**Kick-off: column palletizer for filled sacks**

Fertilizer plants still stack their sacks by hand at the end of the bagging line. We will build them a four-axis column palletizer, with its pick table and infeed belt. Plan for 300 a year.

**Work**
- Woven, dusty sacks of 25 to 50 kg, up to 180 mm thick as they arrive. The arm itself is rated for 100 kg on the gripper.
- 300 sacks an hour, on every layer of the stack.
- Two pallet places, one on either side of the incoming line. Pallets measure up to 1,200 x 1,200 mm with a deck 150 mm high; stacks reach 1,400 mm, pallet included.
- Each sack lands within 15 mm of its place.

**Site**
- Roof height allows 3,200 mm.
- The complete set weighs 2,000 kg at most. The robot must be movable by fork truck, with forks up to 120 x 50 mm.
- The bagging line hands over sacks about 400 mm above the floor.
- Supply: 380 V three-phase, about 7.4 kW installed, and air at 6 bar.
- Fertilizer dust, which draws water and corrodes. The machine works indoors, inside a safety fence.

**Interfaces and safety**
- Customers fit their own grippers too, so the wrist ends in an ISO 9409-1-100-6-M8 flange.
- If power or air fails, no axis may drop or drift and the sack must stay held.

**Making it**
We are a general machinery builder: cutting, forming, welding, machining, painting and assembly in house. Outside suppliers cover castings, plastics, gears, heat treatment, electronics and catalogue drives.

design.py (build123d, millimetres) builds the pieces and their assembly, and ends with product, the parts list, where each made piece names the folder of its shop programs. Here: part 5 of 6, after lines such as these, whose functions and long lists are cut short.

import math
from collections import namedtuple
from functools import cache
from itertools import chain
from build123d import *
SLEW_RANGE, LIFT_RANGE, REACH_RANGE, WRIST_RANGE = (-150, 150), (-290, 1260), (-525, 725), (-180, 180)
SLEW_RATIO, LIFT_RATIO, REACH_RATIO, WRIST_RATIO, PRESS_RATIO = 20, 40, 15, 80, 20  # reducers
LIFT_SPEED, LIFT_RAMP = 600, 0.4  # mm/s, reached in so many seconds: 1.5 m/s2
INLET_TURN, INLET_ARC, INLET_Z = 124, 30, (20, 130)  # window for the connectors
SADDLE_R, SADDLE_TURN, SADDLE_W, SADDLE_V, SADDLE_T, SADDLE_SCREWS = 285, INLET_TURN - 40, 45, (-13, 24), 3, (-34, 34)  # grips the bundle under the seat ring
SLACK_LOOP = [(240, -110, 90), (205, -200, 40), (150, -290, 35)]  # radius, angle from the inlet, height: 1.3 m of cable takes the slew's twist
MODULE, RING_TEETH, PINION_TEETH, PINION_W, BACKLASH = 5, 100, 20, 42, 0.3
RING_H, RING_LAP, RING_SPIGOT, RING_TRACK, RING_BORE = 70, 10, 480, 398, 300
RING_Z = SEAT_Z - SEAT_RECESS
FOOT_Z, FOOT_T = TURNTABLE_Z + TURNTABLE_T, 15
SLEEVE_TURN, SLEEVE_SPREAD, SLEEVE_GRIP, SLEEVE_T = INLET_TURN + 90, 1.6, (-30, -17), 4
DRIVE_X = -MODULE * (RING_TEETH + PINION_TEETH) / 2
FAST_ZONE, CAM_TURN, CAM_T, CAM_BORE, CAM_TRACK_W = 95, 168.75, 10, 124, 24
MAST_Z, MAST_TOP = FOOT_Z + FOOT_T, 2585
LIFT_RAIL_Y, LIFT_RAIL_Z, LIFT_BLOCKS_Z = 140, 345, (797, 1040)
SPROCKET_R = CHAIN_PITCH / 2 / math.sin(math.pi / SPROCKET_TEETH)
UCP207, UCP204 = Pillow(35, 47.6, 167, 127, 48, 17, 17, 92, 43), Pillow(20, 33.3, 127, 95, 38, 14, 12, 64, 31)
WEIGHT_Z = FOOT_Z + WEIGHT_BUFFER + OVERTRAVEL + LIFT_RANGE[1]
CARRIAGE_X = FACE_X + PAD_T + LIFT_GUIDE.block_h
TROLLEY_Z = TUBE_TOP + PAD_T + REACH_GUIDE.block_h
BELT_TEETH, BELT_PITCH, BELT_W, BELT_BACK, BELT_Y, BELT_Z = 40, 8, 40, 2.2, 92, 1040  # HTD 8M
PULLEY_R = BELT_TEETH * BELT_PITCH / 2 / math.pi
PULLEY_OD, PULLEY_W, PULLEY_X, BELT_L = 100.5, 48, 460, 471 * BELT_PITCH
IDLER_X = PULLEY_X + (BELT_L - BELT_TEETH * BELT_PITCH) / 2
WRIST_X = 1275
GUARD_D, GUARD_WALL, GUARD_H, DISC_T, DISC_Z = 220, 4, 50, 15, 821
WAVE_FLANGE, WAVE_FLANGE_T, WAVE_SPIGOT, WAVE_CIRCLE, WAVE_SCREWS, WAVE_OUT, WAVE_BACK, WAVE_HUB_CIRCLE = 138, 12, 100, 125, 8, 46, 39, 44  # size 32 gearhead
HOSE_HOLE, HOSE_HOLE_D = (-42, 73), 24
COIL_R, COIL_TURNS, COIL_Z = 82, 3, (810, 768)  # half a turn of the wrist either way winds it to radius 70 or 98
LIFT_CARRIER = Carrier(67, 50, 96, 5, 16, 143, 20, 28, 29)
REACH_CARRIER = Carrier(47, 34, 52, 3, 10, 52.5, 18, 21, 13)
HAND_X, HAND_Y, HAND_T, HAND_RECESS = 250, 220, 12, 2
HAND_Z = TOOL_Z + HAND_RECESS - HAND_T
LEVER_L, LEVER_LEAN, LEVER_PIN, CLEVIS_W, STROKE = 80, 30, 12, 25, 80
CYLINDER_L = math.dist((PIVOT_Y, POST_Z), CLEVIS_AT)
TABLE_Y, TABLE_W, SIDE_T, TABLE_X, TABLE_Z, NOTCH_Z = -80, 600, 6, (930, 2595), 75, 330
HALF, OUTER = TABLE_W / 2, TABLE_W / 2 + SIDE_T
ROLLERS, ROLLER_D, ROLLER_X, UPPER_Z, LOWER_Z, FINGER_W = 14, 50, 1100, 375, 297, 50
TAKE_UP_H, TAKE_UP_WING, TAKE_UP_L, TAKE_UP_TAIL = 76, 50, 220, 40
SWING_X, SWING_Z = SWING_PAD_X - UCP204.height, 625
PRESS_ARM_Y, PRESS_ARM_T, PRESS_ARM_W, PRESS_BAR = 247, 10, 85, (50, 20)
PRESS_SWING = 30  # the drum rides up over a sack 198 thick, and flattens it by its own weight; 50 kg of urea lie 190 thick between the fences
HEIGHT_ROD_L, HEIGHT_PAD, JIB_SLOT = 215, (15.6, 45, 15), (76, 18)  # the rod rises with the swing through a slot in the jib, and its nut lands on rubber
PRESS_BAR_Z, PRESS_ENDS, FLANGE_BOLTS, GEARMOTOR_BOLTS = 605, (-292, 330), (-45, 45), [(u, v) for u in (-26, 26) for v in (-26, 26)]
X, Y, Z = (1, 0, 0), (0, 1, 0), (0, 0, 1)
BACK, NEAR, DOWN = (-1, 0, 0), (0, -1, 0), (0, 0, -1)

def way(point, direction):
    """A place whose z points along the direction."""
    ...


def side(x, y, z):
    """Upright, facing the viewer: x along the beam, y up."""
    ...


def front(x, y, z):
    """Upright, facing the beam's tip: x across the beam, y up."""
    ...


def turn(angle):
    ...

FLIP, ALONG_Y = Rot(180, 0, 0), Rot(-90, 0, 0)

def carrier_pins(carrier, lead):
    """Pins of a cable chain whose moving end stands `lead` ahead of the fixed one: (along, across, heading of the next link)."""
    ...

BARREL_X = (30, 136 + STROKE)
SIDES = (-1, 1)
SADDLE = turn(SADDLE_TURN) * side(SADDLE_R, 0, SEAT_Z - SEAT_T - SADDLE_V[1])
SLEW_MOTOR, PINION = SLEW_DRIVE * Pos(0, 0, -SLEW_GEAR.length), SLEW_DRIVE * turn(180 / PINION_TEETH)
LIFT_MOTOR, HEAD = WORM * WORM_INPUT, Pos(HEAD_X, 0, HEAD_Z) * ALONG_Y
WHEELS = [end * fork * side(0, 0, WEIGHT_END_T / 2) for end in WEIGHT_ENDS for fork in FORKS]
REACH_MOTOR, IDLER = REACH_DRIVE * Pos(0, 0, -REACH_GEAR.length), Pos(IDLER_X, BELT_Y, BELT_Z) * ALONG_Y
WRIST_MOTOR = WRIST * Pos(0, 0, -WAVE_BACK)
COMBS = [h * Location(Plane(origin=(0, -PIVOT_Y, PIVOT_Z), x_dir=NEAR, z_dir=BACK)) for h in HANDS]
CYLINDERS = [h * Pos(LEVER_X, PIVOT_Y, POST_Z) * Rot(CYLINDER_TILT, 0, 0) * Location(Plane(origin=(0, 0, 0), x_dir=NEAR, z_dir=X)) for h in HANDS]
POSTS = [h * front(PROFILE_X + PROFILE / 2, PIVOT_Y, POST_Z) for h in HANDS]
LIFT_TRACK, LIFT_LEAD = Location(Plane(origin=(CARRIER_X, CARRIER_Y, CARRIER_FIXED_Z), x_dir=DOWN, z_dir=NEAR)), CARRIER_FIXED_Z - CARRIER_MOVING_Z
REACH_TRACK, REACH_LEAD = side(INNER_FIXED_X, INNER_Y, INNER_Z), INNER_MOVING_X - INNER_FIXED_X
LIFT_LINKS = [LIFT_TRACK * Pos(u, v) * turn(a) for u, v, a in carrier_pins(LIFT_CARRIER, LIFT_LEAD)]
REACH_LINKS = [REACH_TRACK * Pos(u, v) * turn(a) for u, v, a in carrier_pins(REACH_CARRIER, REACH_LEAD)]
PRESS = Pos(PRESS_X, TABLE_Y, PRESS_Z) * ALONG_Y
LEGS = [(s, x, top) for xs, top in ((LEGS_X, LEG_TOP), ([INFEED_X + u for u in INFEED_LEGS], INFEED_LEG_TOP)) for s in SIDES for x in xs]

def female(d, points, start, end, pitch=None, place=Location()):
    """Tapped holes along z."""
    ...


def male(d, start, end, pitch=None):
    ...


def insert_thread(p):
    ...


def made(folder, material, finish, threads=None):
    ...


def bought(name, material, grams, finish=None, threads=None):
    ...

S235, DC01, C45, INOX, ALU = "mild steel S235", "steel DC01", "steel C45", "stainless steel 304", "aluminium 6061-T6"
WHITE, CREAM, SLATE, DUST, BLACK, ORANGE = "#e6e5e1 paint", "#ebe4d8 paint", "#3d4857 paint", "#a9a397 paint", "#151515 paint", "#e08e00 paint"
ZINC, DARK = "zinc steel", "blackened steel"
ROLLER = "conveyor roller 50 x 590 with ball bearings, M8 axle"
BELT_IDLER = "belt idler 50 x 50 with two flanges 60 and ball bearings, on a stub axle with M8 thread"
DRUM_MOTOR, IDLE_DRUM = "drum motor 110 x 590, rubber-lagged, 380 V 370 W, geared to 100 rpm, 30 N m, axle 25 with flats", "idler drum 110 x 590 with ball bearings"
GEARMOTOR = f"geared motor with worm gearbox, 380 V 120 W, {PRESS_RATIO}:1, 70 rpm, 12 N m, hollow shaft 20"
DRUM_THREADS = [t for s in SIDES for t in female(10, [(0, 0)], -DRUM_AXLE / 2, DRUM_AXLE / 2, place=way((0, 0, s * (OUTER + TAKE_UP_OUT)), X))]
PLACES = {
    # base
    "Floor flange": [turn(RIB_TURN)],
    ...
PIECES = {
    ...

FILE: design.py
    "Terminal lid screw": {"bought": "ISO4762 M5x16", "finish": ZINC},
    "Side strip": made("side_strip", S235, WHITE),
    "Snub strip": made("snub_strip", S235, WHITE),
    "Tie bar": made("tie_bar", S235, ZINC),
    "Roller shell": bought(ROLLER, "steel", 1250, ZINC),
    "Roller axle": bought(ROLLER, "steel", 830, threads=female(8, [(0, 0)], HALF, HALF - 16) + female(8, [(0, 0)], -HALF, 16 - HALF)),
    "Belt idler": bought(BELT_IDLER, "steel", 200, ZINC),
    "Idler stub": bought(BELT_IDLER, "steel", 120, threads=female(8, [(0, 0)], HALF, HALF - 16)),
    "Roller screw, thread lock": {"bought": "ISO7380 M8x16", "finish": ZINC},
    "Strip screw": {"bought": "ISO7380 M8x20", "finish": ZINC},
    "Strip nut": {"bought": "ISO4032 M8"},
    "Drum motor shell": bought(DRUM_MOTOR, "steel", 5000, "black rubber"),
    "Drum motor stator": bought(DRUM_MOTOR, "steel", 9500, threads=DRUM_THREADS),
    "Idler drum shell": bought(IDLE_DRUM, "steel", 4500, ZINC),
    "Idler drum axle": bought(IDLE_DRUM, "steel", 2500, threads=DRUM_THREADS),
    "Table belt": bought("flat drive belt 40 x 2, polyester core, finger-spliced in place", "rubber", 600, "black rubber"),
    "Take-up lug": made("take_up_lug", S235, WHITE),
    "Take-up bolt": {"bought": f"ROD M10x{TAKE_UP_L}"},
    "Take-up nut": {"bought": "ISO4032 M10"},
    "Take-up outer nut": {"bought": "ISO4032 M10"},
    "Leg plate": made("leg_plate", S235, WHITE),
    "Table leg": made("table_leg", S235, WHITE),
    "Infeed leg": made("infeed_leg", S235, WHITE),
    "Leg shoe": made("leg_shoe", S235, WHITE),
    "Shoe stud": {"bought": "ROD M10x20"},
    "Shoe nut": {"bought": "ISO4032 M10"},
    "Leg screw": {"bought": "ISO7380 M6x12", "finish": ZINC},
    "Table plate": made("table_plate", INOX, "stainless steel"),
    "Mark plate": made("mark_plate", INOX, "stainless steel"),
    "Eye bracket": made("eye_bracket", DC01, WHITE),
    "Eye screw": {"bought": "ISO7380 M8x25", "finish": ZINC},
    "Photo eye": bought("diffuse photoelectric sensor, M12 nose, 24 V 20 mA", "ABS", 40, "white plastic", male(12, 0, -14, 1)),
    "Photo eye nut": {"bought": "ISO4035 M12x1"},
    "Shelf": made("shelf", S235, WHITE),
    "Shelf rib": made("shelf_rib", S235, WHITE),
    "Gantry post": made("gantry_post", S235, WHITE),
    "Gantry beam": made("gantry_beam", S235, WHITE),
    "Gantry jib": made("gantry_jib", S235, WHITE),
    "Swing pad": made("swing_pad", S235, WHITE),
    "Swing bearing": bought("pillow block ball bearing UCP204", "cast iron", 520, BLACK),
    "Swing bearing insert": bought("pillow block ball bearing UCP204", "steel", 130, threads=insert_thread(UCP204)),
    "Swing set screw": {"bought": "ISO4026 M5x5"},
    "Swing bearing washer": {"bought": "ISO7089 M10"},
    "Swing bearing screw": {"bought": "ISO4762 M10x30"},
    "Swing shaft": made("swing_shaft", S235, WHITE),
    "Press arm": made("press_arm", S235, WHITE),
    "Press bar": made("press_bar", S235, WHITE, female(16, [(0, 0)], 0, PRESS_BAR[1])),
    "Height rod": {"bought": f"ROD M16x{HEIGHT_ROD_L}"},
    "Height nut": {"bought": "ISO4035 M16"},
    "Height buffer": bought("rubber ring buffer 45 x 15 for M16", "rubber", 25, "black rubber"),
    "Height washer": bought("large washer ISO 7093 M16", "steel", 40, DARK),
    "Height lock nut": {"bought": "ISO7040 M16"},
    "Press tube": made("press_tube", S235, WHITE),
    "Press disc": made("press_disc", S235, WHITE),
    "Press shaft": made("press_shaft", S235, "steel"),
    "Press key": bought("parallel key DIN 6885 A 6 x 50", "steel", 14),
    "Press bearing housing": bought("flange ball bearing UCFL204", "cast iron", 330, BLACK),
    "Press bearing insert": bought("flange ball bearing UCFL204", "steel", 130, threads=insert_thread(UCP204)),
    "Press bearing set screw": {"bought": "ISO4026 M5x5"},
    "Press bearing washer": {"bought": "ISO7089 M10"},
    "Press bearing screw": {"bought": "ISO4762 M10x25"},
    "Press gearmotor case": bought(GEARMOTOR, "aluminium", 5200, "#9a9c98 paint", female(6, GEARMOTOR_BOLTS, 0, 12)),
    "Press gearmotor hub": bought(GEARMOTOR, "steel", 600),
    "Press gearmotor screw": {"bought": "ISO4017 M6x20"},
    "Fence": made("fence", DC01, WHITE),
    "Fence arm": made("fence_arm", S235, WHITE),
    "Fence rod": {"bought": "ROD M12x205"},
    "Fence nut": {"bought": "ISO4032 M12"},
    # infeed
    "Infeed side": made("infeed_side", S235, WHITE),
    "Infeed bed": made("infeed_bed", DC01, WHITE),
    "Bed nut": {"bought": "CLINCH M6"},
    "Bed screw": {"bought": "ISO7380 M6x16", "finish": ZINC},
    "Infeed belt": bought("conveyor belt 480 x 3, laced", "rubber", 5400, "#5f7568 rubber"),
    "Infeed guide": made("infeed_guide", DC01, ORANGE),
    "Guide screw": {"bought": "ISO4762 M6x8", "finish": ZINC},
}

# the pieces that each link carries; all others stand on the floor, or move on their own
CARRIES = {
    "turret": ["Slewing ring inner", "Inner ring screw", "Grease nipple", "Turntable", "Slew cam", "Cam screw, thread lock", "Cable sleeve", "Sleeve screw", "Skirt tab", "Striker", "Skirt half", "Skirt screw, thread lock",
        "Drive plate", "Drive plate washer", "Drive plate screw", "Slew reducer housing", "Slew reducer screw", "Slew motor case", "Slew motor screw", "Weight buffer",
        "Mast foot", "Mast dowel", "Mast bolt", "Mast", "Lift rail pad", "Top ledge", "Ledge brace", "Lifting lug", "Cable trunk", "Trunk bush", "Mast grommet", "Access plug",
        "Cable trough", "Limit flag", "Slow-down flag", "Bottom stop", "Top stop", "Top buffer", "Rating plate", "Pocket pad", "Fork pocket", "Pocket bar", "Pocket bolt, thread lock", "Lift rail", "Lift rail screw", "Rail stop collar", "Rail stop screw", "Top plate",
        "Top bolt", "Top nut", "Worm gearbox housing", "Gearbox screw", "Gearbox sole", "Sole washer", "Sole screw, thread lock", "Lift motor case", "Lift motor screw", "Bearing riser", "Head bearing housing",
        "Head bearing washer", "Head bearing screw", "Hood band", "Hood cheek", "Hood screw", "Bellows", "Bellows top screw", "Box hanger", "Box nut", "Box side", "Box band",
        "Box hanger screw, thread lock", "Box screw, thread lock", "Box gland", "Gland nut", "Power gland", "Power gland nut", "Terminal board", "Board spacer", "Board screw", "Chain guide",
        "Lift chain fixed end", "Lift chain fixed screw"],
    "slew rotor": ["Slew reducer input", "Slew motor rotor"],
    "pinion": ["Slew reducer output", "Pinion", "Pinion washer", "Pinion screw, thread lock"],
    "beam": ["Lift block", "Carriage plate", "Carriage screw", "Stop bar", "Lift buffer", "Chain lug", "Buffer lug", "Carriage anchor", "Anchor lock nut", "Anchor load nut",
        "Lift limit switch", "Lift slow-down switch", "Lift switch nut", "Root plate", "Root shim", "Root screw, thread lock", "Root dowel", "Beam tube", "Cross member", "Knee doubler", "Shoulder doubler", "Knee", "Shoulder gusset", "Tip plate", "Reach rail pad", "Motor bracket", "Idler bracket",
        "Tension lug", "Chain tray", "Tray nut", "Cable clip", "Duct plate", "Duct wall", "Duct nut", "Bellows foot screw", "Beam cover", "Beam cap", "Cover screw",
        "Grease lid", "Lid screw", "Lid nut", "Reach rail", "Reach rail screw", "Reach buffer", "Reach limit switch", "Reach switch nut", "Reach reducer housing",
        "Reach reducer screw", "Reach motor case", "Reach motor screw", "Idler sleeve", "Tension block", "Idler screw", "Tension screw", "Reach belt",
        "Lift chain moving end", "Lift chain moving screw", "Reach chain fixed end", "Reach chain fixed screw"],
    "counterweight": ["Weight end", "Weight slab", "Tie rod", "Tie rod nut", "Wheel pin", "Weight anchor", "Weight anchor nut"],
    "lift rotor": ["Worm", "Lift motor rotor"],
    "head shaft": ["Worm wheel", "Head shaft", "Gearbox key", "Sprocket key", "Sprocket", "Sprocket set screw", "Head shaft washer", "Head shaft screw, thread lock",
        "Head bearing insert", "Head bearing set screw"],
    "trolley": ["Reach block", "Trolley plate", "Trolley screw", "Belt clamp", "Clamp plate", "Clamp screw", "Hanger flange", "Wrist hanger", "Wrist disc", "Wrist guard",
        "Hanger screw", "Hanger dowel", "Wrist gear housing", "Wrist gear screw", "Wrist motor case", "Wrist motor screw", "Reach chain moving end", "Reach chain moving screw"],
    "reach rotor": ["Reach reducer input", "Reach motor rotor"],
    "pulley": ["Reach reducer output", "Drive pulley", "Pulley washer", "Pulley screw, thread lock"],
    "idler": ["Idler pulley"],
    "wrist rotor": ["Wave generator", "Wrist motor rotor"],
    "gripper": ["Flexspline", "Tool flange", "Tool flange screw", "Tool dowel", "Gripper plate", "Gripper screw", "Gripper profile", "Profile sleeve", "Profile washer", "Profile screw, thread lock",
        "Bearing hanger", "Bearing hanger screw, thread lock", "Comb bearing outer", "Cylinder post", "Post foot", "Post screw, thread lock", "Post washer", "Post end screw, thread lock", "Gripper valve",
        "Valve screw"],
    "comb": ["Comb bearing inner", "Comb shaft", "Arm key", "Lever key", "Comb lever", "Comb arm", "Comb hub", "Comb washer", "Comb shaft screw, thread lock", "Comb bar",
        "Bar screw", "Tine", "Tine screw"],
    "press swing": ["Swing bearing insert", "Swing set screw", "Swing shaft", "Press arm", "Press bar", "Height rod", "Height nut", "Height buffer", "Height washer", "Height lock nut", "Press bearing housing", "Press bearing washer",
        "Press bearing screw", "Press gearmotor case", "Press gearmotor screw"],
    "press drum": ["Press tube", "Press disc", "Press shaft", "Press key", "Press bearing insert", "Press bearing set screw", "Press gearmotor hub"],
}


def copies(name, piece):
    return [place * piece for place in PLACES[name]]


def ids(name, *numbers):
    """Names of a piece's copies: all of them, or those numbered."""
    return [f"{name}-{k}" for k in numbers or range(1, len(PLACES[name]) + 1)]


def half(name, k):
    """The first (0) or second (1) half of a piece's copies."""
    count = len(PLACES[name]) // 2
    return ids(name)[k * count:(k + 1) * count]


def place_of(copy):
    name, number = copy.rsplit("-", 1)
    return PLACES[name][int(number) - 1]


def point(place, x=0, y=0, z=0):
    return [round(v, 3) + 0 for v in (place * Pos(x, y, z)).position]


def heading(place, direction=Z):
    return [round(v, 6) + 0 for v in (place * Pos(*direction)).position - place.position]


# ================================================================ links and joints
COMB_NAMES = ("near", "far")
CLEAR_LIFT, OVER_PALLET = 600, {"slew": -90}  # the tines leave the table upward, and go low only over a pallet
LINKS = {"lift": ["turret", *[f"lift link {k + 1}" for k in range(LIFT_CARRIER.links)], "beam"],
         "reach": ["beam", *[f"reach link {k + 1}" for k in range(REACH_CARRIER.links)], "trolley"]}
TRACKS = {"lift": (LIFT_CARRIER, LIFT_LINKS, lambda lift: LIFT_LEAD - lift), "reach": (REACH_CARRIER, REACH_LINKS, lambda reach: REACH_LEAD + reach)}
TABLE_ROLLERS = {f"roller {k + 1}": copy for k, copy in enumerate(ids("Roller shell") + ids("Belt idler"))}
DRUMS = {"table drum": "Drum motor shell-1", "infeed drum": "Drum motor shell-2", "table idler": "Idler drum shell-1", "infeed idler": "Idler drum shell-2"}


def chain_pins(name):
    """A cable chain's pins, from its fixed end on."""
    return [copy for piece in (f"{name} chain end pin", f"{name} chain pin") if piece in PLACES for copy in ids(piece)]


def profile_sleeves(k):
    """The sleeves in the outer (0) or inner (1) profile."""
    return [copy for copy in ids("Profile sleeve") if (place_of(copy).position.X < WRIST_X) == k]


def bodies():
    every = {"base": ["Floor flange-1"], **{body: [c for name in names for c in ids(name)] for body, names in CARRIES.items() if body != "comb"}}
    for k, name in enumerate(COMB_NAMES):
        every[f"{name} comb"] = [c for piece in CARRIES["comb"] for c in half(piece, k)]
        every[f"{name} barrel"], every[f"{name} rod"] = half("Cylinder barrel", k) + half("Check valve", k), [c for piece in ("Piston rod", "Clevis screw", "Clevis nut") for c in half(piece, k)]
    for axis, names in LINKS.items():
        every.update({body: [copy] for body, copy in zip(names[1:-1], ids(f"{axis.title()} chain link"))})
        for k, body in enumerate(names[:-1]):
            every[body] += chain_pins(axis.title())[2 * k:2 * k + 2]
    for body, copy in (("turret", "Mark plate-1"), ("turret", "Earth screw-2"), ("beam", "Earth screw-3"), ("trolley", "Wrist grommet-1"), ("gripper", "Wrist grommet-2")):
        every[body].append(copy)
    for k, body in enumerate(("beam", "counterweight")):
        every[body] += half("Connecting link", k)
    every.update({f"guide wheel {k + 1}": [copy] for k, copy in enumerate(ids("Guide wheel"))})
    every.update({body: [copy] for body, copy in [*TABLE_ROLLERS.items(), *DRUMS.items()]})
    return every


def joint(kind, name, on, place, moves=None, **more):
    """Turns about, or slides along, the z of its place."""
    return {"name": name, "type": kind, "on": on, "moves": moves or name, "at": point(place), "axis": heading(place), **more}


def chain_bends(axis, value):
    """How far each hinge of a cable chain is bent when its axis stands at this value."""
    carrier, _, lead = TRACKS[axis]
    headings = [0] + [h for _, _, h in carrier_pins(carrier, lead(value))]
    return [b - a for a, b in zip(headings, headings[1:])][:-1]


def chain_pose(axis, value):
    """An axis at this value with the hinges of its cable chain, but for the two that close the loop."""
    bends = zip(LINKS[axis][1:-1], chain_bends(axis, value), chain_bends(axis, 0))
    return {axis: value, **{name: round(bend - drawn, 2) for name, bend, drawn in bends if name not in (LINKS[axis][1], LINKS[axis][-3])}}


def chain_hinges(axis):
    (carrier, places, _), names = TRACKS[axis], LINKS[axis]
    most = math.degrees(2 * math.asin(carrier.pitch / 2 / carrier.radius))
    return [joint("hinge", name, on, place, limp=True, range=[round(-2 - bend, 1), round(most + 1 - bend, 1)])
            for on, name, place, bend in zip(names, names[1:-1], places, chain_bends(axis, 0))]


def joints():
    clear_of_table = chain_pose("lift", CLEAR_LIFT)
    every = [
        joint("hinge", "slew", "base", Pos(0, 0, RING_Z + RING_H / 2), "turret", range=list(SLEW_RANGE), after=clear_of_table),
        joint("slide", "lift", "turret", Pos(CARRIAGE_X, 0, sum(LIFT_BLOCKS_Z) / 2), "beam", range=list(LIFT_RANGE), after=OVER_PALLET),
        joint("slide", "reach", "beam", way((WRIST_X, 0, TROLLEY_Z), X), "trolley", range=list(REACH_RANGE), after=clear_of_table),
        joint("hinge", "wrist", "trolley", Pos(WRIST_X, 0, DISC_Z - WAVE_OUT), "gripper", range=list(WRIST_RANGE), after=clear_of_table),
        joint("hinge", "pinion", "turret", Pos(DRIVE_X, 0, MAST_Z)),
        joint("hinge", "slew rotor", "turret", SLEW_MOTOR * FLIP),
        joint("hinge", "head shaft", "turret", HEAD * FLIP),
        joint("hinge", "lift rotor", "turret", LIFT_MOTOR),
        joint("slide", "counterweight", "turret", Pos(0, 0, WEIGHT_Z), range=[-LIFT_RANGE[1], -LIFT_RANGE[0]]),
        *[joint("hinge", f"guide wheel {k + 1}", "counterweight", place) for k, place in enumerate(WHEELS)],
        joint("hinge", "pulley", "beam", side(PULLEY_X, BELT_Y, BELT_Z)),
        joint("hinge", "idler", "beam", side(IDLER_X, BELT_Y, BELT_Z)),
        joint("hinge", "reach rotor", "beam", REACH_MOTOR * FLIP),
        joint("hinge", "wrist rotor", "trolley", WRIST_MOTOR * FLIP),
        joint("hinge", "press swing", "base", Pos(SWING_X, TABLE_Y, SWING_Z) * ALONG_Y, range=[0, PRESS_SWING], holds_by="load"),
        joint("hinge", "press drum", "press swing", PRESS),
        *[joint("hinge", name, "base", place_of(copy)) for name, copy in [*DRUMS.items(), *TABLE_ROLLERS.items()]],
        *chain_hinges("lift"), *chain_hinges("reach"),
    ]
    for name, comb, cylinder in zip(COMB_NAMES, COMBS, CYLINDERS):
        every += [joint("hinge", f"{name} barrel", "gripper", cylinder),
                  joint("slide", f"{name} cylinder", f"{name} barrel", cylinder * way((BARREL_X[1], 0, 0), BACK), f"{name} rod", range=[0, STROKE]),
                  joint("hinge", f"{name} comb", "gripper", comb)]
    return every


def loops():
    pin = lambda a, b, place: {"between": [a, b], "at": point(place), "axis": heading(place)}
    return [*[pin(f"{name} rod", f"{name} comb", place * Pos(CYLINDER_L, 0)) for name, place in zip(COMB_NAMES, CYLINDERS)],
            *[pin(*names[-2:], TRACKS[axis][1][-1]) for axis, names in LINKS.items()]]


def couples():
    geared = lambda follows, drive, ratio, a, b, **more: {"follows": follows, "drive": drive, "ratio": ratio, "between": [a + "-1", b + "-1"], **more}
    pulled = lambda follows, drive, ratio: {"follows": follows, "drive": drive, "ratio": ratio, "cable": True}
    belted = lambda follows, drive, a, b, belt, **more: {"follows": follows, "drive": drive, "between": [a, b], "belt": belt, **more}
    return [
        geared("pinion", "slew", RING_TEETH / PINION_TEETH, "Pinion", "Slewing ring outer"),
        geared("slew rotor", "pinion", SLEW_RATIO, "Slew reducer input", "Slew reducer output", unit=True),
        pulled("head shaft", "lift", math.degrees(1 / SPROCKET_R)),
        pulled("counterweight", "lift", -1),
        geared("lift rotor", "head shaft", LIFT_RATIO, "Worm", "Worm wheel", unit=True),
        pulled("pulley", "reach", math.degrees(1 / PULLEY_R)),
        belted("idler", "pulley", "Idler pulley-1", "Drive pulley-1", "Reach belt-1"),
        geared("reach rotor", "pulley", REACH_RATIO, "Reach reducer input", "Reach reducer output", unit=True),
        geared("wrist rotor", "wrist", -WRIST_RATIO, "Wave generator", "Flexspline", unit=True),
        *[belted(f"{name} idler", f"{name} drum", DRUMS[f"{name} idler"], DRUMS[f"{name} drum"], f"{name.title()} belt-1") for name in ("table", "infeed")],
        *[belted(name, "table drum", copy, DRUMS["table drum"], "Table belt-1", crossed=k > ROLLERS) for k, (name, copy) in enumerate(TABLE_ROLLERS.items())],
    ]


def drives():
    servo = lambda name, rated, peak, speed, brake: {"joint": name, "by": [f"{name.title()} motor {part}-1" for part in ("case", "rotor")], "rated": rated, "peak": peak, "speed": speed, "brake": brake}
    return [
        servo("slew", 1300, 2300, 90, True),  # the reducer bears 260 N m, and 460 for a moment
        # The worm gearbox bears 220 N m, and twice that for a moment. With friction, a ramp asks 125 N m with 50 kg, 158 empty and 190 with 100 kg; a stop on the brake 375.
        servo("lift", 1900, 3800, LIFT_SPEED, True),  # the counterweight leaves 560 N to hold, a sixth of what the brake does
        servo("reach", 650, 1700, 1000, True),  # its brake holds 940 N; the slew, held to 60 deg/s above 50 kg, flings the loaded trolley outward with 530 N at most
        servo("wrist", 70, 200, 220, True),
        *[{"joint": f"{name} cylinder", "by": half("Cylinder barrel", k) + half("Piston rod", k), "rated": 1680, "peak": 1830, "speed": 160} for k, name in enumerate(COMB_NAMES)],
        *[{"joint": name, "by": [f"Drum motor stator-{k + 1}", DRUMS[name]], "rated": 30, "peak": 60, "speed": 600} for k, name in enumerate(("table drum", "infeed drum"))],
        {"joint": "press drum", "by": ["Press gearmotor case-1", "Press gearmotor hub-1"], "rated": 12, "peak": 24, "speed": 420},
    ]


def joins():
    def pairs(how, name, other, *numbers):
        """Each copy of a piece with the other's copies in turn, or with those numbered."""
        mates = ids(other, *numbers)
        return [[copy, mates[k % len(mates)], how] for k, copy in enumerate(ids(name))]

    def welds(other, *names):
        return [pair for name in names for pair in pairs("weld", name, other)]

    both = lambda name, other: [[a, b, "weld"] for a in ids(name) for b in ids(other)]
    tongues = lambda name: ids(f"{name} chain fixed end") + ids(f"{name} chain link")
    return [
        *welds("Floor flange", "Base drum", "Base rib", "Connector plate"), *welds("Base drum", "Base rib", "Seat ring"), *welds("Seat ring", "Slew stop"),
        *pairs("rests", "Anchor nut", "Floor flange"), *pairs("rests", "Shoe nut", "Leg shoe"),  # they draw flange and shoes down on studs set in the floor
        *welds("Turntable", "Skirt tab", "Striker"), *pairs("press", "Mast dowel", "Turntable"),
        *welds("Mast", "Mast foot", "Lift rail pad", "Top ledge", "Ledge brace", "Lifting lug", "Cable trunk", "Cable trough", "Limit flag", "Slow-down flag", "Bottom stop", "Pocket pad"), *welds("Top plate", "Top stop"), *pairs("press", "Mast grommet", "Mast"),
        *pairs("weld", "Ledge brace", "Top ledge", 1, 1, 2, 2), *pairs("glue", "Rating plate", "Mast"), *pairs("press", "Trunk bush", "Cable trunk"),
        *[[copy, seat, "press"] for k, seat in enumerate(("Mast foot-1", "Mast-1")) for copy in half("Access plug", k)], *pairs("press", "Hanger dowel", "Hanger flange"), *pairs("press", "Height buffer", "Height rod"),
        *[[link, anchor, "linked"] for link, anchor in zip(ids("Connecting link"), ids("Carriage anchor") + ids("Weight anchor"))],
        *welds("Hood band", "Hood cheek"), *welds("Box side", "Box band"), *pairs("press", "Wheel pin", "Weight end", 1, 1, 2, 2),
        *welds("Carriage plate", "Stop bar", "Chain lug", "Buffer lug", "Duct plate"), *pairs("press", "Root dowel", "Carriage plate"),
        *welds("Root plate", "Beam tube", "Knee doubler", "Shoulder doubler", "Knee", "Shoulder gusset", "Motor bracket"), *welds("Knee doubler", "Knee"), *welds("Shoulder doubler", "Shoulder gusset"),
        *welds("Beam tube", "Knee doubler", "Shoulder doubler", "Reach rail pad", "Chain tray"), *both("Cross member", "Beam tube"), *both("Tip plate", "Beam tube"),
        *welds("Cross member", "Motor bracket"), *pairs("weld", "Idler bracket", "Cross member", 2), *welds("Idler bracket", "Tip plate", "Tension lug"),
        *welds("Duct wall", "Duct plate"), *welds("Beam cover", "Beam cap"), *pairs("glue", "Cable clip", "Beam tube", 1),
        *pairs("press", "Box nut", "Box hanger"), *pairs("press", "Duct nut", "Duct wall"), *pairs("press", "Tray nut", "Chain tray"), *pairs("press", "Bed nut", "Infeed bed"),
        ["Wrist grommet-1", "Wrist disc-1", "press"], ["Wrist grommet-2", "Gripper plate-1", "press"], *pairs("weld", "Comb lever", "Comb arm", 1, 3),
        *[[hub, seat, "weld"] for hub, seat in zip(ids("Comb hub"), ("Comb lever-1", "Comb arm-2", "Comb lever-2", "Comb arm-4"))], *welds("Post foot", "Cylinder post"),
        *[[sleeve, profile, "press"] for k, profile in enumerate(ids("Gripper profile")) for sleeve in profile_sleeves(k)],
        *welds("Wrist hanger", "Hanger flange", "Wrist disc"), *welds("Wrist disc", "Wrist guard"), *pairs("press", "Tool dowel", "Tool flange"),
        *pairs("press", "Comb bearing outer", "Bearing hanger"), *pairs("press", "Comb bearing inner", "Comb shaft", 1, 1, 2, 2),
        *[[pin, tongues(name)[k // 2], "press"] for name in ("Lift", "Reach") for k, pin in enumerate(chain_pins(name))],
        *[[lug, f"{name} side-{k % 2 + 1}", "weld"] for n, name in enumerate(("Table", "Infeed")) for k, lug in enumerate(half("Take-up lug", n))],
        *[[copy, leg, "weld"] for name in ("Leg plate", "Leg shoe") for copy, leg in zip(ids(name), ids("Table leg") + ids("Infeed leg"))],
        *pairs("glue", "Table plate", "Table side"), ["Mark plate-1", "Mast-1", "glue"], ["Mark plate-2", "Table side-1", "glue"], *welds("Shelf", "Gantry post", "Shelf rib"), *welds("Gantry beam", "Gantry post", "Gantry jib"),
        *welds("Gantry post", "Swing pad"), *welds("Swing shaft", "Press arm"), *welds("Press bar", "Press arm"), *welds("Press tube", "Press disc"), *welds("Press shaft", "Press disc"),
        *pairs("weld", "Fence arm", "Fence", 1, 1, 2, 2),
    ]


# ================================================================ order of assembly
def listed(what):
    """Copies from a piece's name, a group's name, or a list of these and of copies."""
    return [c for name in ([what] if isinstance(what, str) else what) for c in (ids(name) if name in PLACES else [name])]


def put(what, direction=Z, travel=300, **more):
    return [{"put": listed(what), "from": list(direction), "travel": travel, **more}]


def slip(what, *path):
    return [{"put": listed(what), "path": [list(move) for move in path]}]


def fit(what, travel=100, along=Z):
    """Pieces that come along their own axis; those that lie alike go in together."""
    ways = {}
    for copy in listed(what):
        ways.setdefault(tuple(heading(place_of(copy), along)), []).append(copy)
    return [step for direction, alike in ways.items() for step in put(alike, direction, travel)]


def each(what, direction=Z, travel=300):
    return [step for copy in listed(what) for step in put(copy, direction, travel)]


def sides(what, travel=300, middle=0):
    """Pieces that come from the near or the far side, whichever they stand on."""
    near = [copy for copy in listed(what) if place_of(copy).position.Y < middle]
    return [step for alike, direction in ((near, NEAR), ([c for c in listed(what) if c not in near], Y)) if alike for step in put(alike, direction, travel)]


def wound(what):
    return [{"put": listed(what), "in_place": "wound"}]


def hoist_chains(k):
    """The chains are pinned to the weight (1) before it is lowered in, then laid over the sprockets and pinned to the carriage (0)."""
    return [{"put": half("Connecting link", k), "in_place": "opened"}]


def group(name, first, *steps):
    return [{"group": name, "steps": [{"put": listed(first)}, *chain(*steps)]}]


def servo_steps(name, place, travel=300):
    return put([f"{name} motor case", f"{name} motor rotor"], heading(place, DOWN), travel) + fit(f"{name} motor screw", 260)


def linked(name):
    """A cable chain, put together link by link."""
    links = listed([f"{name} chain link", f"{name} chain moving end"])
    return group(f"{name.lower()} chain", f"{name} chain fixed end", *[fit(link, 50, X) for link in links], fit(chain_pins(name)))


def base_steps():
    def from_below(name):
        """Through the floor flange's bore, and up under the seat ring."""
        return [step for copy, place in zip(ids(name), PLACES[name]) for step in slip(copy, (0, 0, -90), point(Pos(-place.position.X / 2, -place.position.Y / 2)), (0, 0, -200))]

    return chain(
        [{"put": ids("Floor flange")}], put("Base drum"), put("Connector plate"), put("Seat ring"), put("Base rib"), put("Slew stop"),
        fit(["Power connector", "Signal connector", "Air coupling"]), fit(ids("Connector screw")[:8]), fit("Slew buffer", 30),
        fit(ids("Earth screw", 1)), from_below("Cable saddle"), from_below("Saddle screw"),
        put(["Slewing ring outer", "Slewing ring inner"]), fit("Outer ring screw"), fit("Grease nipple"),
        group("turntable", "Turntable", put(["Skirt tab", "Striker"], DOWN, 100), put("Mast dowel"), put("Slew cam", DOWN), fit("Cam screw, thread lock")),
        put("@turntable"), fit("Inner ring screw"), put(["Weight buffer", "Cable sleeve"]), fit("Sleeve screw"),
        group("slew switches", "Sensor bar", *[put(name) + put(ids("Home switch nut", k)) for k, name in enumerate(("Slew limit switch", "Slow-down switch", "Home switch"), 1)]),
        slip("@slew switches", (0, 0, -120), heading(turn(CAM_TURN), (-100, 0, 0)), (0, 0, -200)), from_below("Sensor bar screw"), fit("Hatch cover", 200, X), fit("Hatch screw"),
        group("slew drive", "Drive plate", put(["Slew reducer housing", "Slew reducer input", "Slew reducer output"]), fit("Slew reducer screw"),
              fit("Pinion"), fit("Pinion washer"), fit("Pinion screw, thread lock"), servo_steps("Slew", SLEW_MOTOR)),
        put("@slew drive"), fit("Drive plate washer"), fit("Drive plate screw"), fit("Skirt half", 500, Y), fit("Skirt screw, thread lock"),
        put("Anchor stud"), put("Anchor nut"))


def mast_steps():
    pocket_bolts = [slip(copy, (0, 40 * s, 0), (100 * math.copysign(1, place_of(copy).position.X), 0, 0)) for k, s in enumerate(SIDES) for copy in half("Pocket bolt, thread lock", k)]
    return chain(
        group("mast", "Mast", put("Cable trough", DOWN, 1250), put(["Bottom stop", "Limit flag", "Slow-down flag"], X), sides("Pocket pad"), put("Mast foot", DOWN), put("Lift rail pad", X), fit("Top ledge", 100, Y), sides("Lifting lug"),
              sides("Ledge brace"), put("Cable trunk", BACK), put(["Rating plate", "Mark plate-1"], NEAR), fit("Trunk bush", 100, DOWN), fit("Mast grommet"),
              put("Lift rail", X), fit(["Lift rail screw", "Rail stop collar"]), fit("Rail stop screw"), put("Lift block", Z, 1900)),
        put("@mast", Z, 800), fit("Mast bolt"), fit("Access plug", 30), sides("Fork pocket"), put("Pocket bar", X, 500), *pocket_bolts,
        group("counterweight", ids("Weight end", 1), each("Weight slab"), put(ids("Weight end", 2)), put("Tie rod", Z, 650), fit("Tie rod nut"),
              put(half("Guide wheel", 0), DOWN), put(half("Guide wheel", 1)), fit("Wheel pin"), put("Weight anchor nut"), put("Weight anchor"), hoist_chains(1)),
        put("@counterweight", Z, 1100))


def head_steps():
    return chain(
        group("head shaft", "Head shaft", fit(["Gearbox key", "Sprocket key"], 30), put(ids("Sprocket", 2), Y), slip(ids("Sprocket", 1), (0, -200, 0)), fit("Sprocket set screw"),
              group("gearbox", ["Worm gearbox housing", "Worm", "Worm wheel"], put("Gearbox sole", DOWN), fit("Gearbox screw")),
              put("@gearbox", NEAR), fit("Head shaft washer"), fit("Head shaft screw, thread lock"),
              put(["Head bearing housing", "Head bearing insert"], Y), fit("Head bearing set screw"), servo_steps("Lift", LIFT_MOTOR)),
        group("lift head", "Top plate", put("Top stop", DOWN), fit("Top buffer"), put("Bearing riser"), put("@head shaft"), fit("Sole washer", 30), fit("Sole screw, thread lock", 40), fit("Head bearing washer"), fit("Head bearing screw")),
        put("@lift head"), fit("Top bolt", 60), fit("Top nut", 60))


def beam_steps():
    return chain(
        group("duct wall", "Duct wall", fit("Duct nut", 30)), group("tray", "Chain tray", fit("Tray nut", 30)),
        group("carriage", "Carriage plate", put(["Stop bar", "Chain lug", "Buffer lug"], BACK), put("Duct plate", NEAR), put("@duct wall", NEAR), fit("Lift buffer"),
              put("Anchor lock nut"), put("Carriage anchor"), fit("Anchor load nut"), put(["Lift limit switch", "Lift slow-down switch"], BACK), fit("Lift switch nut"), fit("Root dowel")),
        put("@carriage", X), fit("Carriage screw", 40), hoist_chains(0), group("hood", "Hood band", sides("Hood cheek")), put("@hood"), fit("Hood screw"),
        group("beam", "Root plate", put("Beam tube", X), put("Knee doubler", DOWN), put("Knee", DOWN), put(["Shoulder doubler", "Reach rail pad"]), put("Shoulder gusset"),
              put("Cross member", DOWN), put("Tip plate", X), put(["Motor bracket", "Idler bracket"]), put("Tension lug", NEAR, 100), put("@tray", DOWN),
              fit("Reach buffer"), put("Reach limit switch"), fit("Reach switch nut"), put("Cable clip"), fit(ids("Earth screw", 3))),
        fit("Root shim"), put("@beam", X), fit("Root screw, thread lock", 50), put("Bellows", X), fit("Bellows top screw"), fit("Bellows foot screw"),
        put("Reach rail"), fit("Reach rail screw"), put("Reach block", X, 1200),
        group("reach drive", ["Reach reducer housing", "Reach reducer input", "Reach reducer output"], servo_steps("Reach", REACH_MOTOR)),
        put("@reach drive", NEAR), fit("Reach reducer screw"), put("Drive pulley", Y), fit("Pulley washer"), fit("Pulley screw, thread lock"),
        put("Tension block", NEAR, 100), put(["Idler pulley", "Idler sleeve"]), fit("Idler screw", 200), fit("Tension screw"),
        linked("Reach"), put("@reach chain"), slip("Reach chain fixed screw", (0, 0, 55), (0, 90, 0), (0, 0, 200)),
        put("Belt clamp"), put("Trolley plate"), fit("Trolley screw"), fit("Reach chain moving screw", 40),
        wound("Reach belt"), slip("Clamp plate", (0, -BELT_Y, 0), (0, 0, -300)), fit("Clamp screw", 45),
        group("wrist", "Wrist disc", put("Wrist guard", DOWN), put("Wrist hanger"), put("Hanger flange"), put("Hanger dowel"), put(ids("Wrist grommet", 1)),
              group("wrist drive", ["Wrist gear housing", "Wave generator", "Flexspline"], servo_steps("Wrist", WRIST_MOTOR)), put("@wrist drive", DOWN), fit("Wrist gear screw"),
              put("Tool flange", DOWN), fit("Tool flange screw"), fit("Tool dowel")),
        put("@wrist", DOWN), fit("Hanger screw"))


def cover_steps():
    return chain(
        put(["Board spacer"], NEAR), put("Terminal board", NEAR), fit("Board screw"), fit(ids("Earth screw", 2)),
        group("box hanger", "Box hanger", fit("Box nut")), put("@box hanger", NEAR), fit(ids("Box hanger screw, thread lock", 1, 2, 3)), fit(["Box gland", "Power gland"]), fit(["Gland nut", "Power gland nut"]),
        linked("Lift"), put("@lift chain", NEAR), fit("Lift chain fixed screw"), fit("Lift chain moving screw"), put("Chain guide", BACK), fit(ids("Box hanger screw, thread lock", 4, 5)),
        group("box cover", "Box side", put("Box band", BACK)), put("@box cover", X, 100), fit("Box screw, thread lock"),
        group("cover", "Beam cover", put("Beam cap", X), sides("Grease lid"), fit("Lid screw"), fit("Lid nut")),
        slip("@cover", (70, 0, 0), (0, 0, 300)), fit("Cover screw"))  # its slot slides over the cables


def gripper_steps():
    def comb(k):
        own = lambda name: half(name, k)
        ends = [[name + f"-{2 * k + n}" for name in ("Bearing hanger", "Comb bearing outer", "Comb bearing inner")] for n in (1, 2)]
        return chain(
            *[group(f"hanger {2 * k + n + 1}", end[0], fit(end[1:])) for n, end in enumerate(ends)],
            group(f"drive arm {k + 1}", own("Comb arm")[:1], fit(own("Comb lever")), fit(own("Comb hub")[:1])), group(f"plain arm {k + 1}", own("Comb arm")[1:], fit(own("Comb hub")[1:], 100, DOWN)),
            group(f"{COMB_NAMES[k]} comb", own("Comb shaft"), *[put(f"@hanger {2 * k + n + 1}", heading(place_of(end[0]), DOWN)) for n, end in enumerate(ends)],
                  fit(own("Arm key") + own("Lever key"), 30), put(f"@drive arm {k + 1}", heading(COMBS[k], DOWN), 100), put(f"@plain arm {k + 1}", heading(COMBS[k]), 100),
                  fit(own("Comb washer")), fit(own("Comb shaft screw, thread lock")), fit(own("Comb bar"), 100, DOWN), fit(own("Bar screw")),
                  fit(own("Tine"), 100, X), fit(own("Tine screw"))))

    return chain(
        comb(0), comb(1),
        *[group(f"post {k}", ids("Post foot", k), fit(ids("Cylinder post", k))) for k in (1, 2)],
        *[group(f"profile {k + 1}", half("Gripper profile", k), fit(profile_sleeves(k), 60)) for k in range(2)],
        group("gripper", "Gripper plate", put(ids("Wrist grommet", 2)), put("@profile 1", DOWN), put("@profile 2", DOWN), fit("Profile washer", 30), fit("Profile screw, thread lock"),
              *[put(f"@post {k + 1}", heading(place), 100) for k, place in enumerate(POSTS)], fit("Post screw, thread lock"),
              *[put(half("Cylinder barrel", k) + half("Piston rod", k), heading(place)) for k, place in enumerate(CYLINDERS)], fit("Check valve"),
              *[slip(f"@{name} comb", (0, 0, -100), (0, 400 * s, 0)) for name, s in zip(COMB_NAMES, SIDES)], fit("Bearing hanger screw, thread lock"),
              fit("Post washer"), fit("Post end screw, thread lock"), fit("Clevis screw"), slip(ids("Clevis nut", 1), (-18, 0, 0), (0, -100, 0)), slip(ids("Clevis nut", 2), (18, 0, 0), (0, 100, 0)),
              fit("Gripper valve"), fit("Valve screw")),
        slip("@gripper", (0, 0, -12), (0, 800, 0)), slip("Gripper screw", (0, 0, -200), (-550, 0, 0)))


def table_steps():
    table = lambda what, travel=300: sides(what, travel, TABLE_Y)
    drums = lambda k: [f"{name}-{k}" for name in ("Drum motor shell", "Drum motor stator", "Idler drum shell", "Idler drum axle")]
    legs = ids("Table leg") + ids("Infeed leg")
    return chain(
        *[group(f"leg {k + 1}", leg, put(ids("Leg shoe", k + 1), DOWN), fit(ids("Leg plate", k + 1), 100, DOWN)) for k, leg in enumerate(legs)],
        group("press drum", "Press tube", fit("Press disc"), put("Press shaft", Y, 700), fit("Press key", 30)),
        group("press", ids("Press arm", 1), put(["Swing shaft", "Press bar"], Y, 700), put("@press drum", Y), put(ids("Press arm", 2), Y),
              put(["Press bearing housing", "Press bearing insert"], NEAR), fit("Press bearing washer"), fit("Press bearing screw"), fit("Press bearing set screw"),
              put(["Press gearmotor case", "Press gearmotor hub"], Y), fit("Press gearmotor screw", 20), table(["Swing bearing", "Swing bearing insert"]), fit("Swing set screw")),
        group("gantry", "Gantry beam", put("Gantry post", DOWN), put(["Gantry jib", "Swing pad"], BACK), put("Shelf", DOWN), table("Shelf rib")),
        *[group(f"fence {k + 1}", half("Fence", k), put(half("Fence arm", k))) for k in range(2)],
        *[group(f"{name.lower()} side {k + 1}", ids(f"{name} side", k + 1), table(half("Take-up lug", n)[k::2])) for n, name in enumerate(("Table", "Infeed")) for k in range(2)],
        group("end wall", "End wall", fit("Connector"), fit(ids("Connector screw")[8:]), fit(ids("Earth screw", 4), 30),
              group("terminal box", "Terminal box", fit("Terminal gland")), put("@terminal box", X), fit("Terminal box screw"), fit("Terminal lid"), fit("Terminal lid screw")),
        group("table", "@table side 2", put("Tie bar", NEAR), put(["Roller shell", "Roller axle"], NEAR), put(["Belt idler", "Idler stub"], NEAR), put(drums(1), NEAR), wound("Table belt"),
              put("@table side 1", NEAR), put("@end wall", BACK), fit(["End wall screw", "End bumper", "Roller screw, thread lock"]), fit("Side strip"), put("Snub strip", NEAR),
              put("@gantry", X, 800), fit("Strip screw"), fit("Strip nut", 30), put("Eye bracket", NEAR), fit("Eye screw"),
              fit("Photo eye"), fit("Photo eye nut", 20), fit(["Table plate", "Mark plate-2"]),
              *[put(f"@leg {k + 1}", (0, s, 0)) for k, (s, _, _) in enumerate(LEGS[:4])], fit(half("Leg screw", 0)),
              table(half("Take-up nut", 0), 50), fit(half("Take-up bolt", 0), 200), fit(half("Take-up outer nut", 0), 50),
              put(ids("Fence nut", 1, 2, 3, 4)), put("Fence rod"), put(ids("Fence nut", 13, 14, 15, 16), DOWN, 30), put(ids("Fence nut", 5, 6, 7, 8)),
              *[slip(f"@fence {k + 1}", (0, 0, 100), (0, -120 * s, 0), (-700, 0, 0)) for k, s in enumerate(SIDES)], put(ids("Fence nut", 9, 10, 11, 12)),
              put("@press", BACK), fit("Swing bearing washer", 30), fit("Swing bearing screw", 30), slip("Height nut", (0, -70, 0), (0, 0, 300)), put("Height rod"),
              put("Height buffer"), put("Height washer"), put("Height lock nut")),
        put("@table", NEAR, 900),
        group("bed", "Infeed bed", fit("Bed nut")),
        group("infeed", "@infeed side 2", fit(ids("Earth screw", 5)), put("@bed", NEAR), put(drums(2), NEAR), wound("Infeed belt"), put("@infeed side 1", NEAR), fit("Bed screw"),
              *[put(f"@leg {k + 5}", (0, s, 0)) for k, (s, _, _) in enumerate(LEGS[4:])], fit(half("Leg screw", 1)),
              table(half("Take-up nut", 1), 50), fit(half("Take-up bolt", 1), 200), fit(half("Take-up outer nut", 1), 50), put("Infeed guide"), fit("Guide screw")),
        put("@infeed"), put("Shoe stud", Z, 40), put("Shoe nut", Z, 40))


# ================================================================ one cycle: lift a sack, swing it over the pallet, drop it, come back
# 7.5 s, 480 sacks an hour. The swing begins as the tines clear the table; with 50 kg it takes 1.75 s at the slew's rated torque, and 1.55 s empty.
SHOW_TICK = 0.1
Move = namedtuple("Move", "joints start seconds ramp travel")
CYLINDER_JOINTS = [f"{name} cylinder" for name in COMB_NAMES]
CYCLE = [
    Move(["lift"], 0, 1.75, LIFT_RAMP, CLEAR_LIFT + 200),
    Move(["slew"], 1.2, 1.8, 0.8, -90), Move(["reach"], 1.2, 1.8, 0.3, 360), Move(["wrist"], 1.2, 1.8, 0.5, 90),
    Move(["table drum", "infeed drum"], 1.2, 2.4, 0.2, 1280), Move(["press drum"], 1.2, 2.4, 0.2, 900),
    Move(["press swing"], 1.2, 1.8, 0.5, 20), Move(["press swing"], 3, 0.6, 0.3, -20),
    Move(["lift"], 2.7, 0.8, LIFT_RAMP, -200),
    Move(CYLINDER_JOINTS, 3.5, 0.5, 0, STROKE),
    Move(["slew"], 4, 1.6, 0.6, 90), Move(["reach"], 4, 1.6, 0.2, -360), Move(["wrist"], 4, 1.6, 0.5, -90),
    Move(["lift"], 5.6, 1.4, LIFT_RAMP, -CLEAR_LIFT),
    Move(CYLINDER_JOINTS, 7, 0.5, 0, -STROKE),
]


def covered(move, time):
    """How far a move has come, with an even ramp at each end."""
    t = min(max(time - move.start, 0), move.seconds)
    lost = lambda left: max(move.ramp - left, 0) ** 2 / (2 * move.ramp) if move.ramp else 0
    return move.travel * (t - move.ramp / 2 + lost(t) - lost(move.seconds - t)) / (move.seconds - move.ramp)


def show():
    names = dict.fromkeys(name for move in CYCLE for name in move.joints)
    ticks = round(max(move.start + move.seconds for move in CYCLE) / SHOW_TICK)
    poses = [{name: round(sum(covered(move, k * SHOW_TICK) for move in CYCLE if name in move.joints), 2) + 0 for name in names} for k in range(ticks + 1)]
    steps = []
    for before, now in zip(poses, poses[1:]):
        pose = {name: value for name, value in now.items() if value != before[name]}
        for axis in TRACKS:
            pose.update(chain_pose(axis, pose[axis]) if axis in pose else {})
        steps.append({"move": pose, "seconds": SHOW_TICK, "steady": True})
    return steps


# ================================================================ cables, hoses and chains
def stop(body, at, direction, across=None):
    """A station of a cable's way; cables lie side by side along its x."""
    return body, Location(Plane(origin=at, z_dir=direction, x_dir=across))

def via(stops, u=0, v=0):
    return [[body, point(place, u, v), heading(place)] for body, place in stops]


def plug(body, place, x=0, y=0, z=0, direction=DOWN):
    return [[body, point(place, x, y, z), heading(place, direction)]]


def cable(d, finish, *parts):
    return {"d": d, "finish": finish, "through": list(chain(*parts))}


def chain_stops(axis):
    return [(body, place * front(0, 0, 0)) for body, place in zip(LINKS[axis][1:], TRACKS[axis][1])]


def wrist_coil(s):
    """Three slack turns round the wrist gear, from the disc's grommet to the gripper plate's; hose and cable lie one over the other."""
    start, count, (top, bottom) = math.degrees(math.atan2(*HOSE_HOLE[::-1])), 4 * COIL_TURNS, COIL_Z
    through = lambda body, z: (body, Pos(WRIST_X, 0, z) * turn(start) * way((math.hypot(*HOSE_HOLE) + 4 * s, 0, 0), DOWN))
    coil = [("trolley" if 2 * k <= count else "gripper", Pos(WRIST_X, 0, top + (bottom - top) * k / count + 3.5 * s) * turn(start + 90 * k) * way((COIL_R, 0, 0), Y)) for k in range(1, count)]
    return via([through("trolley", DISC_Z + DISC_T), through("trolley", DISC_Z), *coil, through("gripper", HAND_Z + HAND_T), through("gripper", HAND_Z)])


def slack_loop(u, v):
    """From the connectors through the saddle, once round the base, and up through the sleeve."""
    lap = [("base", turn(INLET_TURN + a) * side(r, 0, z)) for r, a, z in SLACK_LOOP]
    gather, last = ("base", turn(INLET_TURN - 16) * side(SADDLE_R - 10, 0, 130)), ("base", turn(INLET_TURN) * stop("", (50, -30, 70), (-0.8, -0.2, 0.6), (0.6, 0, 0.8))[1])
    up = [(body, Pos(0, 0, z) * turn(SLEEVE_TURN)) for body, z in (("base", 190), *[("turret", FOOT_Z + z) for z in SLEEVE_GRIP])]
    return via([gather, ("base", SADDLE), *lap, last], u, v) + via(up, SLEEVE_SPREAD * u, SLEEVE_SPREAD * v)
